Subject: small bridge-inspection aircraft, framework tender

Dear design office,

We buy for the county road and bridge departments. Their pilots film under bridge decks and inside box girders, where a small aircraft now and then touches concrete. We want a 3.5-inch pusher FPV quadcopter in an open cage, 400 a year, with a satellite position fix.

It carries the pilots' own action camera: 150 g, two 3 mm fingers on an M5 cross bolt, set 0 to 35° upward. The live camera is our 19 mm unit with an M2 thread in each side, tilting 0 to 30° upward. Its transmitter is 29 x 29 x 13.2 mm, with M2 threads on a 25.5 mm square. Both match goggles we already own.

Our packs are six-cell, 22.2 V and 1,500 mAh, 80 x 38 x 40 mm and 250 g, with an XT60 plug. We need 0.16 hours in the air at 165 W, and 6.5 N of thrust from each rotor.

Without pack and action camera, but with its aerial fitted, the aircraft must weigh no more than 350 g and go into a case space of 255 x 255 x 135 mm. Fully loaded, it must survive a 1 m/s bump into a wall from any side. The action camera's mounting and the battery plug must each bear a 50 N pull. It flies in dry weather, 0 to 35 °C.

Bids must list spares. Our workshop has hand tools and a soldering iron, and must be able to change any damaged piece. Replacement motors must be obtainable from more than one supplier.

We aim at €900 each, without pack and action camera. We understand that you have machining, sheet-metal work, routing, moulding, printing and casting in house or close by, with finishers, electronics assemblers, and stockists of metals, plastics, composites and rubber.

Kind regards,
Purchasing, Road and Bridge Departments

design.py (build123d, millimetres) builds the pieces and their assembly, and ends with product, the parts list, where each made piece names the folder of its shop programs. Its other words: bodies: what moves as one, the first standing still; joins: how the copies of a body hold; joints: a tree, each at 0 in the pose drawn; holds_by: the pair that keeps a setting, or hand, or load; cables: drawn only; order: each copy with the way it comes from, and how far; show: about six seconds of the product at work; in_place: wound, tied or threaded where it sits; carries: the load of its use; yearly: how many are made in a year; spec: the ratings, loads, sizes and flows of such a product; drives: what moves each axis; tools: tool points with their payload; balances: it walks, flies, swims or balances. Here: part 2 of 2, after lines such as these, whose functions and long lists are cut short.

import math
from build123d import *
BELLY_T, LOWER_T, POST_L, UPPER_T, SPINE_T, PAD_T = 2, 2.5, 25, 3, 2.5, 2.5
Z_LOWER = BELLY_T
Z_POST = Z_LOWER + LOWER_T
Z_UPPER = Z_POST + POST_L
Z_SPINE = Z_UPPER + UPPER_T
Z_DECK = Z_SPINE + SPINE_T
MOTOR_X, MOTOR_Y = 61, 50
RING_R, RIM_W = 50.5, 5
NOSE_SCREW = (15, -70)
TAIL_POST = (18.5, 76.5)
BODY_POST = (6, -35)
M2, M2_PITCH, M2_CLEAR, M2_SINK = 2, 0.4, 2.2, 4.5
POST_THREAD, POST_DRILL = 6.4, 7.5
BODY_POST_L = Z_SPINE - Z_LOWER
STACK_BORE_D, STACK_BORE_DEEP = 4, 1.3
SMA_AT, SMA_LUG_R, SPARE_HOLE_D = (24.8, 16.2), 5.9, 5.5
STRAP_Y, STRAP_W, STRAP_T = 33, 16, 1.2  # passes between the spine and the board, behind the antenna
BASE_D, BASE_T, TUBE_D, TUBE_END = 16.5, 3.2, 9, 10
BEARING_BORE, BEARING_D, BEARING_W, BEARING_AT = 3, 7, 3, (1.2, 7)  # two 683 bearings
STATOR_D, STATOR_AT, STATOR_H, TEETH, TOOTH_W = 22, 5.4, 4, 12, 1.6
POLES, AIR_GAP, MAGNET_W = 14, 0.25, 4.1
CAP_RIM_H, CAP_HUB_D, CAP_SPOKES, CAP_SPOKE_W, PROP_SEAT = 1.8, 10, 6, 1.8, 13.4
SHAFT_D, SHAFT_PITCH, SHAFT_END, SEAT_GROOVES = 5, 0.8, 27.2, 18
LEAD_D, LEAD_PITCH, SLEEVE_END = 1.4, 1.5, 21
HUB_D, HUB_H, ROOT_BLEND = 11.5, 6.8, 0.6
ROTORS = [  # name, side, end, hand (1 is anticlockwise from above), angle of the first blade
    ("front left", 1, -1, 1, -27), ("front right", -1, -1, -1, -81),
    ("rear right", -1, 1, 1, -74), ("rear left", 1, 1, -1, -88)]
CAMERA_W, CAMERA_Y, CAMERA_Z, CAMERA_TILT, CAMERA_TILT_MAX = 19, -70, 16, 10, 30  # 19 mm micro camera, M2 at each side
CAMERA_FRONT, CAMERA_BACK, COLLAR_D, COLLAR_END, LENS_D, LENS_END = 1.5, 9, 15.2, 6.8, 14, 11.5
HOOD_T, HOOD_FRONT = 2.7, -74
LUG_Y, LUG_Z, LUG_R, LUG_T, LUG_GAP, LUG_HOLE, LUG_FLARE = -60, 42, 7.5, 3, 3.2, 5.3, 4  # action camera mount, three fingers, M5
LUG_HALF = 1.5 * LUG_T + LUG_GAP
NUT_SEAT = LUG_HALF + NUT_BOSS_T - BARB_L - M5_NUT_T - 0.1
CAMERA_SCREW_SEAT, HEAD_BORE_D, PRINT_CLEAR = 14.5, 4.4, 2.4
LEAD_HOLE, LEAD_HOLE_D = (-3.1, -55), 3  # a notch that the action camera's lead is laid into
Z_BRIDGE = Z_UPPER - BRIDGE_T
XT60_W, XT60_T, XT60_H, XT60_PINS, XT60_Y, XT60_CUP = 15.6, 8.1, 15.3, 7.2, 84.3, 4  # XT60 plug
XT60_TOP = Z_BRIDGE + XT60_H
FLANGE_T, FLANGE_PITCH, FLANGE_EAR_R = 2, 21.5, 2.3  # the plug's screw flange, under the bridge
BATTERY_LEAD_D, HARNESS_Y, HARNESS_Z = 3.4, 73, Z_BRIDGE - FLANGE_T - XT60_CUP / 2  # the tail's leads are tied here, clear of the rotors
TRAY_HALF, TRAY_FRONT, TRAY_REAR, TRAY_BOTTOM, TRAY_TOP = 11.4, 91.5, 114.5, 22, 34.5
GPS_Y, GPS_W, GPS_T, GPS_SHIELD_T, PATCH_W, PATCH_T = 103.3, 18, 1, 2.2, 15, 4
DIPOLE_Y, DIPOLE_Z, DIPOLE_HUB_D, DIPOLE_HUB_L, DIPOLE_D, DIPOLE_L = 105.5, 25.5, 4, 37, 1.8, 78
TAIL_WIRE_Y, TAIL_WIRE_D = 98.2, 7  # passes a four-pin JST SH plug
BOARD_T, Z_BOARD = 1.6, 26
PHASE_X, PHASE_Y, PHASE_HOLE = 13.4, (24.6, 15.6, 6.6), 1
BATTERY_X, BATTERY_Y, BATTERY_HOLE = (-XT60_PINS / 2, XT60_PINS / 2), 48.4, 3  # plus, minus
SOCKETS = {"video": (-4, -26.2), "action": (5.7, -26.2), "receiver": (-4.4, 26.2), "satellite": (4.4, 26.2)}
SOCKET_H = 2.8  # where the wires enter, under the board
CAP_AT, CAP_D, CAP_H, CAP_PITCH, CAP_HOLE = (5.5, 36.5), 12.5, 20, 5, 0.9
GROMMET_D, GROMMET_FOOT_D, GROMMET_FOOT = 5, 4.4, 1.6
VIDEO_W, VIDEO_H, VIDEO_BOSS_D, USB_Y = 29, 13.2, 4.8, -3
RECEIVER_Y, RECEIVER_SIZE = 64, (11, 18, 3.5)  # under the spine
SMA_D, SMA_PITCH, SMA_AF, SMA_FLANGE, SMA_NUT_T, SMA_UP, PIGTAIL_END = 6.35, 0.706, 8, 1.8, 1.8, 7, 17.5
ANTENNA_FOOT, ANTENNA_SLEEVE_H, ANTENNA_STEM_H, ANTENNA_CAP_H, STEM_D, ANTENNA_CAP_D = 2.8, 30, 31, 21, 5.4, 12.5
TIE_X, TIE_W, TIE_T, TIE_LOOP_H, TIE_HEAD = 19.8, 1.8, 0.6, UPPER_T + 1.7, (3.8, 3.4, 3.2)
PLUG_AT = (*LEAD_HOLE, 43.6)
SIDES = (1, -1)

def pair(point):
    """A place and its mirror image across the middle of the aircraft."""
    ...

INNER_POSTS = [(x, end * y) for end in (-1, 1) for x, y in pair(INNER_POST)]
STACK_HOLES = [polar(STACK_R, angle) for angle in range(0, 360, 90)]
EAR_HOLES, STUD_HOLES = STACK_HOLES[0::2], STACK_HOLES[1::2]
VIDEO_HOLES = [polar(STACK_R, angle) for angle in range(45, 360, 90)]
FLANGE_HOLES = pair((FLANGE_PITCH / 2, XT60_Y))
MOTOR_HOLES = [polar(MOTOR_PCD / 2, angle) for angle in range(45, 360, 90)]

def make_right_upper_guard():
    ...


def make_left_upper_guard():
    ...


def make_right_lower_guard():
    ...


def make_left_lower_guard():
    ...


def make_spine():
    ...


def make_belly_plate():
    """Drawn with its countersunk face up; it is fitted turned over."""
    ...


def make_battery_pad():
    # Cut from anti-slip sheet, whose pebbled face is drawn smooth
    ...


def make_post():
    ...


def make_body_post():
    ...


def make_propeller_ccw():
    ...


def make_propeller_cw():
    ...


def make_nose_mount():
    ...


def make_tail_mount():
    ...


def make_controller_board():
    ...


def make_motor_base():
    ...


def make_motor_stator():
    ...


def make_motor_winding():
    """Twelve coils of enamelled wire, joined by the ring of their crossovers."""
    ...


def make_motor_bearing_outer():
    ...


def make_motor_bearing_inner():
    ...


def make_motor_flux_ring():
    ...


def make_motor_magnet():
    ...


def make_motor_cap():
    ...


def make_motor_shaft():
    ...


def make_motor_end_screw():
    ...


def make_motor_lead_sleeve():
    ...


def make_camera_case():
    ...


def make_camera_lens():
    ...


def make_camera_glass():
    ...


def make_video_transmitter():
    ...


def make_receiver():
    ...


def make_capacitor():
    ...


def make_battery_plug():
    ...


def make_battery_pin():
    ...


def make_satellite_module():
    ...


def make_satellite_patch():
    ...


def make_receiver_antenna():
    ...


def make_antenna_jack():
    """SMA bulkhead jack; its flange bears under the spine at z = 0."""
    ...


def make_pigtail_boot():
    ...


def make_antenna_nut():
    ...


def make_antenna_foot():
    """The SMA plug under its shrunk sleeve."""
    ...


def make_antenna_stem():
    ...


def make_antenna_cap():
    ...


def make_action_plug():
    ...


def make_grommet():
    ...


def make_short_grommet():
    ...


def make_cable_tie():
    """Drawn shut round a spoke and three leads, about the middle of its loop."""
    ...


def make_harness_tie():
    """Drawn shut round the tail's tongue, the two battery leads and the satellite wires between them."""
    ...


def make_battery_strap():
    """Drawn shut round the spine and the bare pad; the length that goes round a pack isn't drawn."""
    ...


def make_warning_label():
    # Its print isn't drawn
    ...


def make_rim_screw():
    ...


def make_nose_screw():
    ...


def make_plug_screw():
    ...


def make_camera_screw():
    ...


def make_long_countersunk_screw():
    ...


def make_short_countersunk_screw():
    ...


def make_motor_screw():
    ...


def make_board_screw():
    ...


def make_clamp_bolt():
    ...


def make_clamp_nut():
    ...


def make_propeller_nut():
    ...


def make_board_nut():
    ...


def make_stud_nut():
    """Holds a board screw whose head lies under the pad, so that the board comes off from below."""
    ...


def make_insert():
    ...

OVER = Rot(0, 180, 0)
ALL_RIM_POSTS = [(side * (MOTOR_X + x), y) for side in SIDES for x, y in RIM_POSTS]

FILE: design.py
SEATS = [Pos(side * MOTOR_X, end * MOTOR_Y, Z_UPPER) * Rot(0, 0, 90 + 90 * side) for _, side, end, _, _ in ROTORS]
BELLS = [Pos(side * MOTOR_X, end * MOTOR_Y, Z_UPPER) * Rot(0, 0, angle) for _, side, end, _, angle in ROTORS]
HUBS = [bell * Pos(0, 0, -PROP_SEAT - HUB_H / 2) for bell in BELLS]
CAMERA = Pos(0, CAMERA_Y, CAMERA_Z) * Rot(-CAMERA_TILT, 0, 0)
ANTENNA = Pos(*SMA_AT, Z_DECK + ANTENNA_FOOT)
GPS = Pos(0, GPS_Y, TRAY_TOP)

if __name__ == "__main__":
    cage_post, body_post, plug_screw = make_post(), make_body_post(), make_plug_screw()
    ccw, cw, propeller_nut = make_propeller_ccw(), make_propeller_cw(), make_propeller_nut()
    base, stator, winding, lead_sleeve = make_motor_base(), make_motor_stator(), make_motor_winding(), make_motor_lead_sleeve()
    outer_ring, inner_ring, flux_ring, magnet = make_motor_bearing_outer(), make_motor_bearing_inner(), make_motor_flux_ring(), make_motor_magnet()
    cap, shaft, end_screw = make_motor_cap(), make_motor_shaft(), make_motor_end_screw()
    rim_screw, nose_screw, camera_screw, motor_screw = make_rim_screw(), make_nose_screw(), make_camera_screw(), make_motor_screw()
    long_screw, short_screw, board_screw, board_nut = make_long_countersunk_screw(), make_short_countersunk_screw(), make_board_screw(), make_board_nut()
    grommet, short_grommet, stud_nut = make_grommet(), make_short_grommet(), make_stud_nut()
    insert, tie, battery_pin, warning_label = make_insert(), make_cable_tie(), make_battery_pin(), make_warning_label()
    assembly = Compound(children=[
        Pos(0, 0, Z_SPINE) * make_spine(),  # Spine-1
        Pos(MOTOR_X, 0, Z_SPINE) * OVER * make_left_upper_guard(),  # Left upper guard-1
        Pos(-MOTOR_X, 0, Z_SPINE) * OVER * make_right_upper_guard(),  # Right upper guard-1
        Pos(MOTOR_X, 0, Z_POST) * OVER * make_left_lower_guard(),  # Left lower guard-1
        Pos(-MOTOR_X, 0, Z_POST) * OVER * make_right_lower_guard(),  # Right lower guard-1
        Pos(0, 0, BELLY_T) * OVER * make_belly_plate(),  # Belly plate-1
        Pos(0, 0, Z_DECK) * make_battery_pad(),  # Battery pad-1
        *[Pos(x, y, Z_POST) * cage_post for x, y in ALL_RIM_POSTS + INNER_POSTS + pair(TAIL_POST)],  # Post
        *[Pos(x, y, Z_LOWER) * body_post for x, y in pair(BODY_POST)],  # Body post
        *[Pos(x, y, Z_SPINE) * rim_screw for x, y in ALL_RIM_POSTS],  # Rim screw
        *[Pos(x, y, Z_LOWER) * OVER * rim_screw for x, y in ALL_RIM_POSTS + pair(TAIL_POST) + pair(NOSE_SCREW)],  # Rim screw
        *[Pos(x, y, Z_DECK) * long_screw for x, y in INNER_POSTS + pair(TAIL_POST)],  # Long countersunk screw
        *[Pos(x, y, 0) * OVER * long_screw for x, y in INNER_POSTS],  # Long countersunk screw
        *[Pos(x, y, Z_DECK) * short_screw for x, y in pair(BODY_POST)],  # Short countersunk screw
        *[Pos(x, y, 0) * OVER * short_screw for x, y in pair(BODY_POST) + VIDEO_HOLES],  # Short countersunk screw
        *[seat * base for seat in SEATS],  # Motor base
        *[seat * stator for seat in SEATS],  # Motor stator
        *[seat * winding for seat in SEATS],  # Motor winding
        *[seat * lead_sleeve for seat in SEATS],  # Motor lead sleeve
        *[seat * Pos(0, 0, -at) * outer_ring for seat in SEATS for at in BEARING_AT],  # Motor bearing outer ring
        *[bell * Pos(0, 0, -at) * inner_ring for bell in BELLS for at in BEARING_AT],  # Motor bearing inner ring
        *[bell * flux_ring for bell in BELLS],  # Motor flux ring
        *[bell * Rot(0, 0, 360 * k / POLES) * magnet for bell in BELLS for k in range(POLES)],  # Motor magnet
        *[bell * cap for bell in BELLS],  # Motor cap
        *[bell * shaft for bell in BELLS],  # Motor shaft
        *[bell * Pos(0, 0, -BEARING_AT[0]) * end_screw for bell in BELLS],  # Motor end screw
        *[seat * Pos(x, y, UPPER_T) * motor_screw for seat in SEATS for x, y in MOTOR_HOLES],  # Motor screw
        *[hub * ccw for hub in HUBS[0::2]],  # Propeller CCW
        *[hub * cw for hub in HUBS[1::2]],  # Propeller CW
        *[hub * Pos(0, 0, -HUB_H / 2) * OVER * propeller_nut for hub in HUBS],  # Propeller nut
        Pos(0, 0, 0) * make_nose_mount(),  # Nose mount-1
        *[Pos(x, y, Z_UPPER) * insert for x, y in pair(NOSE_SCREW)],  # Insert
        *[Pos(x, y, Z_POST) * OVER * insert for x, y in pair(NOSE_SCREW)],  # Insert
        *[Pos(x, y, Z_SPINE) * nose_screw for x, y in pair(NOSE_SCREW)],  # Nose screw
        CAMERA * make_camera_case(),  # Camera case-1
        CAMERA * Rot(90, 0, 0) * make_camera_lens(),  # Camera lens-1
        CAMERA * Rot(90, 0, 0) * make_camera_glass(),  # Camera glass-1
        *[CAMERA * Pos(side * CAMERA_SCREW_SEAT, 0, 0) * Rot(0, side * 90, 0) * camera_screw for side in SIDES],  # Camera screw
        Pos(LUG_HALF, LUG_Y, LUG_Z) * Rot(0, 90, 0) * make_clamp_bolt(),  # Clamp bolt-1
        Pos(-NUT_SEAT, LUG_Y, LUG_Z) * Rot(0, -90, 0) * make_clamp_nut(),  # Clamp nut-1
        Pos(*PLUG_AT) * make_action_plug(),  # Action camera plug-1
        Pos(0, 0, 0) * make_tail_mount(),  # Tail mount-1
        Pos(0, XT60_Y, XT60_TOP) * make_battery_plug(),  # Battery plug-1
        *[Pos(x, y, XT60_TOP) * battery_pin for x, y in pair((XT60_PINS / 2, XT60_Y))],  # Battery pin
        *[Pos(x, y, Z_BRIDGE) * OVER * insert for x, y in FLANGE_HOLES],  # Insert
        *[Pos(x, y, Z_BRIDGE - FLANGE_T) * OVER * plug_screw for x, y in FLANGE_HOLES],  # Plug screw
        GPS * make_satellite_module(),  # Satellite module-1
        GPS * make_satellite_patch(),  # Satellite patch-1
        Pos(0, DIPOLE_Y, DIPOLE_Z) * make_receiver_antenna(),  # Receiver antenna-1
        Pos(0, 0, Z_BOARD) * make_controller_board(),  # Controller board-1
        *[Pos(x, y, Z_BOARD) * grommet for x, y in EAR_HOLES],  # Grommet
        *[Pos(x, y, Z_BOARD) * short_grommet for x, y in STUD_HOLES],  # Short grommet
        *[Pos(x, y, Z_SPINE) * OVER * stud_nut for x, y in STUD_HOLES],  # Stud nut
        *[Pos(x, y, Z_DECK - STACK_BORE_DEEP) * board_screw for x, y in STUD_HOLES + EAR_HOLES],  # Board screw
        *[Pos(x, y, Z_BOARD - GROMMET_FOOT) * OVER * board_nut for x, y in STACK_HOLES],  # Board nut
        Pos(*CAP_AT, Z_BOARD - CAP_H) * make_capacitor(),  # Capacitor-1
        Pos(0, 0, Z_LOWER) * make_video_transmitter(),  # Video transmitter-1
        Pos(0, RECEIVER_Y, Z_SPINE) * make_receiver(),  # Receiver-1
        Pos(*SMA_AT, Z_SPINE) * make_antenna_jack(),  # Antenna jack-1
        Pos(*SMA_AT, Z_SPINE) * make_pigtail_boot(),  # Pigtail boot-1
        Pos(*SMA_AT, Z_DECK) * Rot(0, 0, 30) * make_antenna_nut(),  # Antenna nut-1
        ANTENNA * make_antenna_foot(),  # Antenna foot-1
        ANTENNA * Pos(0, 0, ANTENNA_SLEEVE_H) * make_antenna_stem(),  # Antenna stem-1
        ANTENNA * Pos(0, 0, ANTENNA_SLEEVE_H + ANTENNA_STEM_H) * make_antenna_cap(),  # Antenna cap-1
        *[Pos(side * TIE_X, end * MOTOR_Y, Z_SPINE - TIE_LOOP_H / 2) * Rot(90 + 90 * end, 0, 0) * tie for _, side, end, _, _ in ROTORS],  # Cable tie
        Pos(0, HARNESS_Y, HARNESS_Z) * make_harness_tie(),  # Harness tie-1
        Pos(0, STRAP_Y, Z_SPINE + (SPINE_T + PAD_T) / 2) * make_battery_strap(),  # Battery strap-1
        *[Pos(side * (MOTOR_X + RING_R), 0, Z_SPINE) * warning_label for side in SIDES],  # Warning label
    ])


# ---- Product
def copies(name, first, last=None):
    return [f"{name}-{k}" for k in range(first, (last or first) + 1)]


def thread(male, d, pitch, start, end):
    return {"male": male, "d": d, "pitch": pitch, "from": list(start), "to": list(end)}


def post_threads(length):
    return [thread(False, M2, M2_PITCH, (0, 0, 0), (0, 0, POST_THREAD)), thread(False, M2, M2_PITCH, (0, 0, length), (0, 0, length - POST_THREAD))]


def m2_screw(name, length, material, finish):
    return {"bought": name, "material": material, "finish": finish, "threads": [thread(True, M2, M2_PITCH, (0, 0, 0), (0, 0, -length))]}


def unit(name, material, finish, grams, **more):
    return {"bought": name, "material": material, "finish": finish, "grams": grams, **more}


def motor_fixed(k):
    return [f"Motor {part}-{k}" for part in ("base", "stator", "winding", "lead sleeve")] + copies("Motor bearing outer ring", 2 * k - 1, 2 * k)


def motor_turning(k):
    return ([f"Motor {part}-{k}" for part in ("shaft", "cap", "flux ring", "end screw")] + copies("Motor bearing inner ring", 2 * k - 1, 2 * k)
            + copies("Motor magnet", POLES * (k - 1) + 1, POLES * k))


def propeller(k):
    return f"Propeller {'CCW' if k % 2 else 'CW'}-{(k + 1) // 2}"


def put(names, way=None, travel=20):
    return {"put": names, "from": way, "travel": travel} if way else {"put": names}


def wire(d, colour, *points):
    """A cable on the frame, through (place, direction) pairs."""
    return {"d": d, "finish": f"{colour} rubber", "through": [["frame", list(at), list(way)] for at, way in points]}


def motor_leads(side, end):
    """Three leads under the cross spoke and through its tie. They turn about one centre, dive, and are soldered flat to the board's underside."""
    z, leads, turn_x, turn_y = Z_UPPER - LEAD_D / 2 - 0.15, [], TIE_X + 0.4, MOTOR_Y - LEAD_PITCH - 3 * LEAD_D
    for k, pad_y in enumerate(PHASE_Y):
        y = MOTOR_Y + (1 - k) * LEAD_PITCH
        x, lane = TIE_X - (y - turn_y), PHASE_X + k * (LEAD_PITCH + 0.4)
        leads.append(wire(LEAD_D, "black",
                          ((side * (MOTOR_X - SLEEVE_END), end * y, z - 0.2), (-side, 0, 0)), ((side * turn_x, end * y, z), (-side, 0, 0)),
                          ((side * x, end * turn_y, Z_BOARD - 0.4), (0, -end, -0.8)), ((side * lane, end * (pad_y + 9), Z_BOARD - 3), (0, -end, 0)),
                          ((side * PHASE_X, end * pad_y, Z_BOARD - LEAD_D / 2), (0, -end, 0))))
    return leads


def battery_lead(colour, x):
    """From the side of its sleeved cup, through the harness tie, to a pad under the board's tab."""
    return wire(BATTERY_LEAD_D, colour, ((x, XT60_Y - 1.75, HARNESS_Z), AHEAD), ((x, HARNESS_Y - 3, HARNESS_Z), AHEAD),
                ((x, BATTERY_Y, Z_BOARD - BATTERY_LEAD_D / 2), AHEAD))


def ribbon(colours, *points, d=0.8):
    """Thin wires side by side along x."""
    return [wire(d, colour, *[((x + (k - (len(colours) - 1) / 2) * (d + 0.1), y, z), way) for (x, y, z), way in points]) for k, colour in enumerate(colours)]


def socket(name):
    return (*SOCKETS[name], Z_BOARD - SOCKET_H), BELOW


ABOVE, BELOW, AHEAD, BEHIND, LEFT, RIGHT = [0, 0, 1], [0, 0, -1], [0, -1, 0], [0, 1, 0], [1, 0, 0], [-1, 0, 0]
MOTOR = "brushless outrunner motor 2204, 2300 KV, 25.2 V, 20 A, N42SH magnets, shaft M5, two 683 ball bearings"
CAMERA_UNIT = "digital FPV camera 19 x 19"
ANTENNA_UNIT = "video antenna 5.8 GHz, circular, SMA plug"
PIGTAIL = "SMA bulkhead jack with U.FL pigtail"
GPS_UNIT = "GPS satellite module 18 x 18, 5 V 0.2 W"
XT60 = "XT60 battery plug with screw flange, male, 60 A"
PROPELLER = "propeller 90 mm, eight blades, pitch 2.5 inch, bore 5"
LAMINATE = "phenolic laminate"
GUARD_METAL = "aluminium 7075-T6"
PRINTED = "PA12"
CARBON = "#2b2c2f matt plastic"
GUARDS = {level: [f"{hand} {level} guard-1" for hand in ("Left", "Right")] for level in ("upper", "lower")}
SERIAL_LEAD = ["red", "black", "white", "green"]
NUMBERS = range(1, len(ROTORS) + 1)
CAMERA_PARTS = ["Camera case-1", "Camera lens-1", "Camera glass-1"]
CAMERA_PLUG = (CAMERA * Pos(0, CAMERA_BACK, 3)).position

product = {
    "name": "3.5-inch pusher FPV quadcopter drone with an open cage",
    "yearly": 400,
    "pieces": {
        "Spine": {"folder": "spine", "material": LAMINATE, "finish": CARBON},
        **{f"{hand} {level} guard": {"folder": f"{hand.lower()}_{level}_guard", "material": GUARD_METAL, "finish": "#2b2c2f matt anodised"}
           for level in GUARDS for hand in ("Left", "Right")},
        "Belly plate": {"folder": "belly_plate", "material": LAMINATE, "finish": CARBON},
        "Battery pad": {"folder": "battery_pad", "material": "rubber EPDM", "finish": "#3a3d42 rubber"},
        "Post": {"folder": "post", "material": "aluminium 6061-T6", "finish": "polished aluminium", "threads": post_threads(POST_L)},
        "Body post": {"folder": "body_post", "material": "aluminium 6061-T6", "finish": "black anodised", "threads": post_threads(BODY_POST_L)},
        "Nose mount": {"folder": "nose_mount", "material": PRINTED, "finish": "black plastic"},
        "Tail mount": {"folder": "tail_mount", "material": PRINTED, "finish": "black plastic"},
        "Controller board": {"folder": "controller_board", "material": "FR4", "finish": "black plastic"},
        "Propeller CCW": unit(f"{PROPELLER}, anticlockwise", "PC", "#55565a clear plastic", 2.9),
        "Propeller CW": unit(f"{PROPELLER}, clockwise", "PC", "#55565a clear plastic", 2.9),
        "Motor base": unit(MOTOR, "aluminium 7075", "black anodised", 1.6, threads=[thread(False, M2, M2_PITCH, (x, y, 0), (x, y, -BASE_T)) for x, y in MOTOR_HOLES]),
        "Motor stator": unit(MOTOR, "silicon steel", "#5d6b4a paint", 4.6),
        "Motor winding": unit(MOTOR, "copper", "copper", 3.4),
        "Motor lead sleeve": unit(MOTOR, "polyolefin", "black rubber", 0.3),
        "Motor bearing outer ring": unit(MOTOR, "bearing steel", "steel", 0.35),
        "Motor bearing inner ring": unit(MOTOR, "bearing steel", "steel", 0.15),
        "Motor flux ring": unit(MOTOR, "steel", "black paint", 4.1),
        "Motor magnet": unit(MOTOR, "neodymium", "nickel", 0.17),
        "Motor cap": unit(MOTOR, "aluminium 7075", "#d8302a anodised", 1.2),
        "Motor shaft": unit(MOTOR, "titanium", "steel", 1.6, threads=[thread(True, SHAFT_D, SHAFT_PITCH, (0, 0, -PROP_SEAT - 3), (0, 0, -SHAFT_END))]),
        "Motor end screw": unit(MOTOR, "steel", "steel", 0.15),
        "Motor screw": m2_screw("button head socket screw M2 x 6, thread lock", 6, "stainless steel", "stainless steel"),
        "Board screw": m2_screw("button head socket screw M2 x 12", 12, "stainless steel", "stainless steel"),
        "Rim screw": m2_screw("low head socket screw M2 x 6, nylon patch", 6, "steel", "blackened steel"),
        "Nose screw": {"bought": "ISO4762 M2x6 nylon patch", "finish": "blackened steel"},
        "Plug screw": {"bought": "ISO4762 M2x6 nylon patch", "finish": "blackened steel"},
        "Camera screw": {"bought": "ISO4762 M2x8 nylon patch", "finish": "blackened steel"},
        "Long countersunk screw": {"bought": "ISO10642 M2x10 nylon patch", "finish": "blackened steel"},
        "Short countersunk screw": {"bought": "ISO10642 M2x6 nylon patch", "finish": "blackened steel"},
        "Clamp bolt": {"bought": "ISO7380 M5x20", "finish": "blackened steel"},
        "Clamp nut": {"bought": "ISO4032 M5", "finish": "blackened steel"},
        "Propeller nut": {"bought": "ISO7040 M5", "finish": "blackened steel"},
        "Board nut": {"bought": "ISO10511 M2"},
        "Stud nut": {"bought": "ISO4032 M2"},
        "Insert": {"bought": "INSERT M2x4"},
        "Grommet": unit("silicone damping grommet M2 x 8", "silicone", "#2f9be0 rubber", 0.12),
        "Short grommet": unit("silicone damping grommet M2 x 6.5", "silicone", "#2f9be0 rubber", 0.1),
        "Cable tie": unit("cable tie 1.8 x 100, nylon, 35 N", "pa66", "black plastic", 0.1, flexible=True),
        "Harness tie": unit("cable tie 1.8 x 100, nylon, 35 N", "pa66", "black plastic", 0.1, flexible=True),
        "Battery strap": unit("hook-and-loop battery strap 16 x 220, nylon", "pa66", "black rubber", 4, flexible=True),
        "Warning label": unit("vinyl label 88 x 4, black on yellow: ARM ONLY WITH ALL HANDS CLEAR. DISARM AND UNPLUG TO REACH IN.", "PVC", "#f0c818 plastic", 0.05),
        "Camera case": unit(CAMERA_UNIT, "aluminium", "aluminium", 4, threads=[thread(False, M2, M2_PITCH, (s * CAMERA_W / 2, 0, 0), (s * (CAMERA_W / 2 - 4), 0, 0)) for s in SIDES]),
        "Camera lens": unit(CAMERA_UNIT, "aluminium", "black plastic", 1.8),
        "Camera glass": unit(CAMERA_UNIT, "glass", "#2a2230 gloss plastic", 0.05),
        "Video transmitter": unit("digital video transmitter 5.8 GHz, 10 V 8 W", "aluminium", "grey anodised", 19,
                                  threads=[thread(False, M2, M2_PITCH, (x, y, 0), (x, y, 5.5)) for x, y in VIDEO_HOLES]),
        "Receiver": unit("radio control receiver 2.4 GHz, 5 V 0.3 W, in shrink sleeve", "FR4", "#6f6a55 plastic", 1),
        "Receiver antenna": unit("T dipole antenna 2.4 GHz with U.FL lead", "PVC", "black plastic", 1.2),
        "Satellite module": unit(GPS_UNIT, "FR4", "#2c3a30 plastic", 1.8),
        "Satellite patch": unit(GPS_UNIT, "ceramic", "#c9a077 plastic", 3.2),
        "Battery plug": unit(XT60, "PA6", "#f0a818 plastic", 1.7),
        "Battery pin": unit(XT60, "brass", "gold", 1),
        "Capacitor": unit("low-ESR electrolytic capacitor 1000 uF 35 V, 12.5 x 20", "aluminium", "black plastic", 3.8),
        "Action camera plug": unit("two-pin plug, 1.5 mm pitch, 2 A", "PA6", "white plastic", 0.1),
        "Antenna jack": unit(PIGTAIL, "brass", "gold", 2, threads=[thread(True, SMA_D, SMA_PITCH, (0, 0, 0), (0, 0, SPINE_T + SMA_UP))]),
        "Pigtail boot": unit(PIGTAIL, "polyolefin", "black rubber", 0.3),
        "Antenna nut": unit("SMA panel nut 1/4-36", "brass", "gold", 0.4, threads=[thread(False, SMA_D, SMA_PITCH, (0, 0, 0), (0, 0, SMA_NUT_T))]),
        "Antenna foot": unit(ANTENNA_UNIT, "brass", "#2a2d33 matt plastic", 4, threads=[thread(False, SMA_D, SMA_PITCH, (0, 0, 0), (0, 0, SMA_UP - ANTENNA_FOOT))]),
        "Antenna stem": unit(ANTENNA_UNIT, "copper", "#2e2b2b plastic", 2),
        "Antenna cap": unit(ANTENNA_UNIT, "PC", "#4b5058 plastic", 2),
    },
    "bodies": {
        "frame": ["Spine-1"],
        **{f"{name} rotor": motor_turning(k) + [propeller(k), f"Propeller nut-{k}"] for k, (name, *_) in enumerate(ROTORS, 1)},
        "camera": CAMERA_PARTS + copies("Camera screw", 1, 2),
    },
    "joins": [
        ["Battery pad-1", "Spine-1", "glue"], ["Receiver-1", "Spine-1", "glue"],  # both by double-sided tape
        ["Capacitor-1", "Controller board-1", "solder"], ["Capacitor-1", "Controller board-1", "glue"],  # its foot is bedded in neutral silicone
        *[[name, "Tail mount-1", "glue"] for name in ("Satellite module-1", "Receiver antenna-1")],  # by silicone, which peels off for a repair
        ["Clamp nut-1", "Nose mount-1", "snap"], ["Harness tie-1", "Tail mount-1", "tie"],
        ["Pigtail boot-1", "Antenna jack-1", "crimp"],  # shrunk over the crimped ferrule
        ["Action camera plug-1", "Nose mount-1", "clamp"],  # only tucked between two fingers until it is used
        *[[name, "Nose mount-1", "press"] for name in copies("Insert", 1, 4)],  # knurled, and set with heat
        *[[name, "Tail mount-1", "press"] for name in copies("Insert", 5, 6)],
        *[[f"Cable tie-{k}", GUARDS["upper"][side < 0], "tie"] for k, (_, side, *_) in enumerate(ROTORS, 1)],
        ["Battery strap-1", "Spine-1", "tie"],
        *[[f"Warning label-{k}", guard, "glue"] for k, guard in enumerate(GUARDS["upper"], 1)],  # by their own adhesive
    ],
    "joints": [
        *[{"name": name, "type": "hinge", "on": "frame", "moves": f"{name} rotor", "at": [side * MOTOR_X, end * MOTOR_Y, Z_UPPER - STATOR_AT], "axis": [0, 0, hand]}
          for name, side, end, hand, _ in ROTORS],
        {"name": "camera tilt", "type": "hinge", "on": "frame", "moves": "camera", "at": [0, CAMERA_Y, CAMERA_Z], "axis": RIGHT,
         "range": [-CAMERA_TILT, CAMERA_TILT_MAX - CAMERA_TILT], "holds_by": ["Camera screw-1", "Nose mount-1"]},
    ],
    # Each bridge reports its speed, and the firmware holds it under 30,000 rpm at any pack voltage: 6.5 N, 0.07 N m and 18 A a rotor, 51 A in all.
    # The firmware throttles back when the shunt reads 60 A, and a bridge whose rotor stalls shuts off.
    "drives": [{"joint": name, "by": [f"Motor stator-{k}", f"Motor flux ring-{k}"], "rated": 0.025, "peak": 0.08, "speed": 180000, "brake": False}
               for k, (name, *_) in enumerate(ROTORS, 1)],
    # The action camera, which tilts 0 to 35 degrees on the clamp bolt, is the user's, as is the pack
    "tools": [{"on": "Nose mount-1", "at": [0, LUG_Y, LUG_Z], "payload_kg": 0.15}],
    "balances": True,  # it flies
    "carries": [{"on": ["Battery pad-1"], "newtons": 2.5}],
    # Rails. Pack: 22.2 V (25.2 V full), 7 A in hover and 60 A at most, from the XT60 by two 14 AWG leads and a 0.5 milliohm shunt to the board and its capacitor.
    #   Each motor: a bridge of six 40 V, 1.8 milliohm MOSFETs for 20 A, by three 22 AWG leads; it has no brake or encoder, its angle is read from the back-EMF.
    #   Gate supply, 10 V, 20 mA, from a regulator of its own: the four gate drivers, and nothing that leaves the board.
    #   10 V, 1.3 A, step-down on the board: video transmitter by the six-wire harness; action camera by a resettable fuse and the red and black lead.
    #   5 V, 0.3 A, from a second step-down or from USB, each by a diode: receiver, and by a resettable fuse the satellite module, by four wires each.
    #   3.3 V, 0.15 A, from the 5 V: flight controller, gyro, current amplifier and the four bridge controllers.
    #   The bridge controllers stay in reset until the gate supply is up, so that USB alone drives no gate driver.
    #   The camera is fed by the video transmitter through its coaxial cable.
    # There is no stop button or main fuse: the radio's arm switch stops the bridges, and the XT60 isolates them.
    # The video harness and the camera's cable are long enough to be plugged in with the belly plate 25 below its place.
    # The JST SH and U.FL plugs on the leads and the sleeves on the XT60's cups aren't drawn
    "cables": [
        *[lead for _, side, end, _, _ in ROTORS for lead in motor_leads(side, end)],
        *[battery_lead(colour, x) for colour, x in zip(("red", "black"), BATTERY_X)],
        *ribbon(["red", "black", "white", "green", "blue", "black"], socket("video"), ((-4.5, -30, 9), BELOW), ((-5.5, -24.5, 3.4), BEHIND), ((-5.5, -18.6, 9), ABOVE),
                ((-5.5, -18.6, 11), ABOVE), ((-5.5, -15, 14.6), BEHIND), ((-5.5, -8.5, Z_LOWER + VIDEO_H - 1), BEHIND)),
        *ribbon(SERIAL_LEAD, socket("receiver"), ((-6.5, 31.2, 18.5), [-0.3, 1, 0]), ((-8, 51, 22), [0, 1, 0.5]),
                ((-3, RECEIVER_Y - 2, Z_SPINE - RECEIVER_SIZE[2]), [0.7, 1, 0.4]), d=0.7),
        *ribbon(SERIAL_LEAD, socket("satellite"), ((0, 28.5, 17), [-0.5, 0.7, -0.6]), ((-2.6, 36, 15.5), BEHIND), ((0, 56, HARNESS_Z - 1), [0, 1, 0.1]),
                ((0, HARNESS_Y, HARNESS_Z), BEHIND), ((0, TAIL_WIRE_Y - 4, HARNESS_Z), BEHIND), ((0, TAIL_WIRE_Y, HARNESS_Z + 4), ABOVE),
                ((0, TAIL_WIRE_Y, TRAY_TOP - GPS_T - GPS_SHIELD_T), ABOVE), d=0.7),
        *ribbon(["red", "black"], socket("action"), ((3.5, -31, 19), [-0.5, -1, 0]), ((0, -42, 20), AHEAD), ((*LEAD_HOLE, Z_UPPER - HOOD_T - 1), ABOVE), ((*LEAD_HOLE, Z_UPPER + 1), ABOVE),
                ((LEAD_HOLE[0], -60, 35.5), AHEAD), ((LEAD_HOLE[0], -66.8, 42), ABOVE), ((LEAD_HOLE[0], -62.3, 46.4), BEHIND),
                ((LEAD_HOLE[0], PLUG_AT[1] - 2.2, 45.6), [0, 1, -0.3]), d=1),
        wire(1.1, "black", ((0, DIPOLE_Y, DIPOLE_Z - DIPOLE_HUB_D / 2), BELOW), ((-3, DIPOLE_Y - 3.5, 19), [-0.7, -1, 0]), ((-7, XT60_Y + 4, 20), AHEAD), ((-7.2, HARNESS_Y + 3, 21.5), [0, -1, 0.4]),
             ((-3.5, RECEIVER_Y + 3, Z_SPINE - RECEIVER_SIZE[2]), [0.6, -1, 0.9])),
        wire(1.1, "dark grey", ((*SMA_AT, Z_SPINE - PIGTAIL_END), BELOW), ((18, 20, 8), RIGHT), ((9, 20.5, 10), [-1, 0, 0.3]), ((3, VIDEO_W / 2, 12), AHEAD)),
        {"d": 1.8, "finish": "black rubber", "through": [["camera", list(CAMERA_PLUG), [0, 1, -0.18]], ["frame", [0, -45, 3.6], BEHIND], ["frame", [1.5, -29, 13], BEHIND],
                                                         ["frame", [1.5, -VIDEO_W / 2, 7], BEHIND]]},
    ],
    "order": [
        put(["Spine-1"]),
        # Each post stands bare, and is held in soft jaws, while its first screw is driven.
        *[step for guard, posts in zip(GUARDS["upper"], ((1, 3, 5), (2, 4, 6))) for step in (
            put([guard], BELOW), *[move for k in posts for move in (put([f"Post-{8 + k}"], BELOW), put([f"Long countersunk screw-{k}"], ABOVE))])],
        *[move for k in (1, 2) for move in (put([f"Body post-{k}"], BELOW), put([f"Short countersunk screw-{k}"], ABOVE))],
        *[put(motor_fixed(k) + motor_turning(k), BELOW, 30) for k in NUMBERS],
        put(copies("Motor screw", 1, 16), ABOVE),
        put(copies("Board screw", 1, 2), ABOVE),
        put(copies("Stud nut", 1, 2), BELOW),
        {"group": "controller", "steps": [
            put(["Controller board-1"]), put(copies("Grommet", 1, 2) + copies("Short grommet", 1, 2), ABOVE, 10), put(["Capacitor-1"], BELOW, 12)]},
        put(["@controller"], BELOW, 40),
        put(copies("Board screw", 3, 4), ABOVE),
        put(copies("Board nut", 1, 4), BELOW),
        {"put": copies("Cable tie", 1, 4), "in_place": "tied"},  # once the motor leads are soldered, from below
        put(["Receiver-1"], BELOW, 30),

        {"group": "tail", "steps": [  # the plug comes with its two leads soldered and sleeved
            put(["Tail mount-1"]), put(copies("Insert", 5, 6), BELOW, 10), put(["Battery plug-1"] + copies("Battery pin", 1, 2), BELOW, 25), put(copies("Plug screw", 1, 2), BELOW),
            put(["Satellite module-1", "Satellite patch-1"], ABOVE), put(["Receiver antenna-1"], LEFT, 60)]},
        put(["@tail"], BELOW, 45),
        {"put": ["Harness tie-1"], "in_place": "tied"},  # once the battery leads are soldered, from below
        {"group": "nose", "steps": [
            put(["Nose mount-1"]), put(copies("Insert", 1, 2), ABOVE, 10), put(copies("Insert", 3, 4), BELOW, 10), put(["Clamp nut-1"], RIGHT, 10),
            put(["Clamp bolt-1"], LEFT, 25), put(["Action camera plug-1"], ABOVE, 10), put(CAMERA_PARTS, AHEAD, 30), put(["Camera screw-1"], LEFT, 12), put(["Camera screw-2"], RIGHT, 12)]},
        put(["@nose"], AHEAD, 60),
        put(copies("Nose screw", 1, 2), ABOVE),
        *[move for k in range(1, len(ALL_RIM_POSTS) + 1) for move in (put([f"Post-{k}"], BELOW), put([f"Rim screw-{k}"], ABOVE))],
        put(GUARDS["lower"], BELOW),
        put(copies("Rim screw", 9, 20), BELOW),
        {"group": "belly", "steps": [put(["Belly plate-1"]), put(["Video transmitter-1"], ABOVE), put(copies("Short countersunk screw", 5, 8), BELOW)]},
        put(["@belly"], BELOW, 25),
        put(copies("Long countersunk screw", 7, 10) + copies("Short countersunk screw", 3, 4), BELOW),
        put(["Antenna jack-1", "Pigtail boot-1"], BELOW, 10),  # its pigtail is on the transmitter already
        put(["Antenna nut-1"], ABOVE),
        put(["Battery pad-1"], ABOVE),
        {"put": ["Battery strap-1"], "in_place": "tied"},  # passed between the spine and the board from one side
        put(copies("Warning label", 1, 2), ABOVE),
        put(["Antenna foot-1", "Antenna stem-1", "Antenna cap-1"], ABOVE),
        put([propeller(k) for k in NUMBERS], BELOW, 25),
        put(copies("Propeller nut", 1, 4), BELOW),
    ],
    "show": [
        {"move": {"camera tilt": CAMERA_TILT_MAX - CAMERA_TILT}, "seconds": 1},
        {"move": {name: 360 for name, *_ in ROTORS}, "seconds": 1.5},
        {"move": {name: 2880 for name, *_ in ROTORS}, "seconds": 3, "steady": True},
        {"move": {"camera tilt": 0}, "seconds": 0.7},
    ],
    "spec": {"size": [228, 217, 120], "grams": 270, "volts": 22.2, "watts": 165, "run_hours": 0.16,
             "loads": [{"on": f"Motor base-{k}", "newtons": 6.5, "way": ABOVE} for k in NUMBERS]},
}
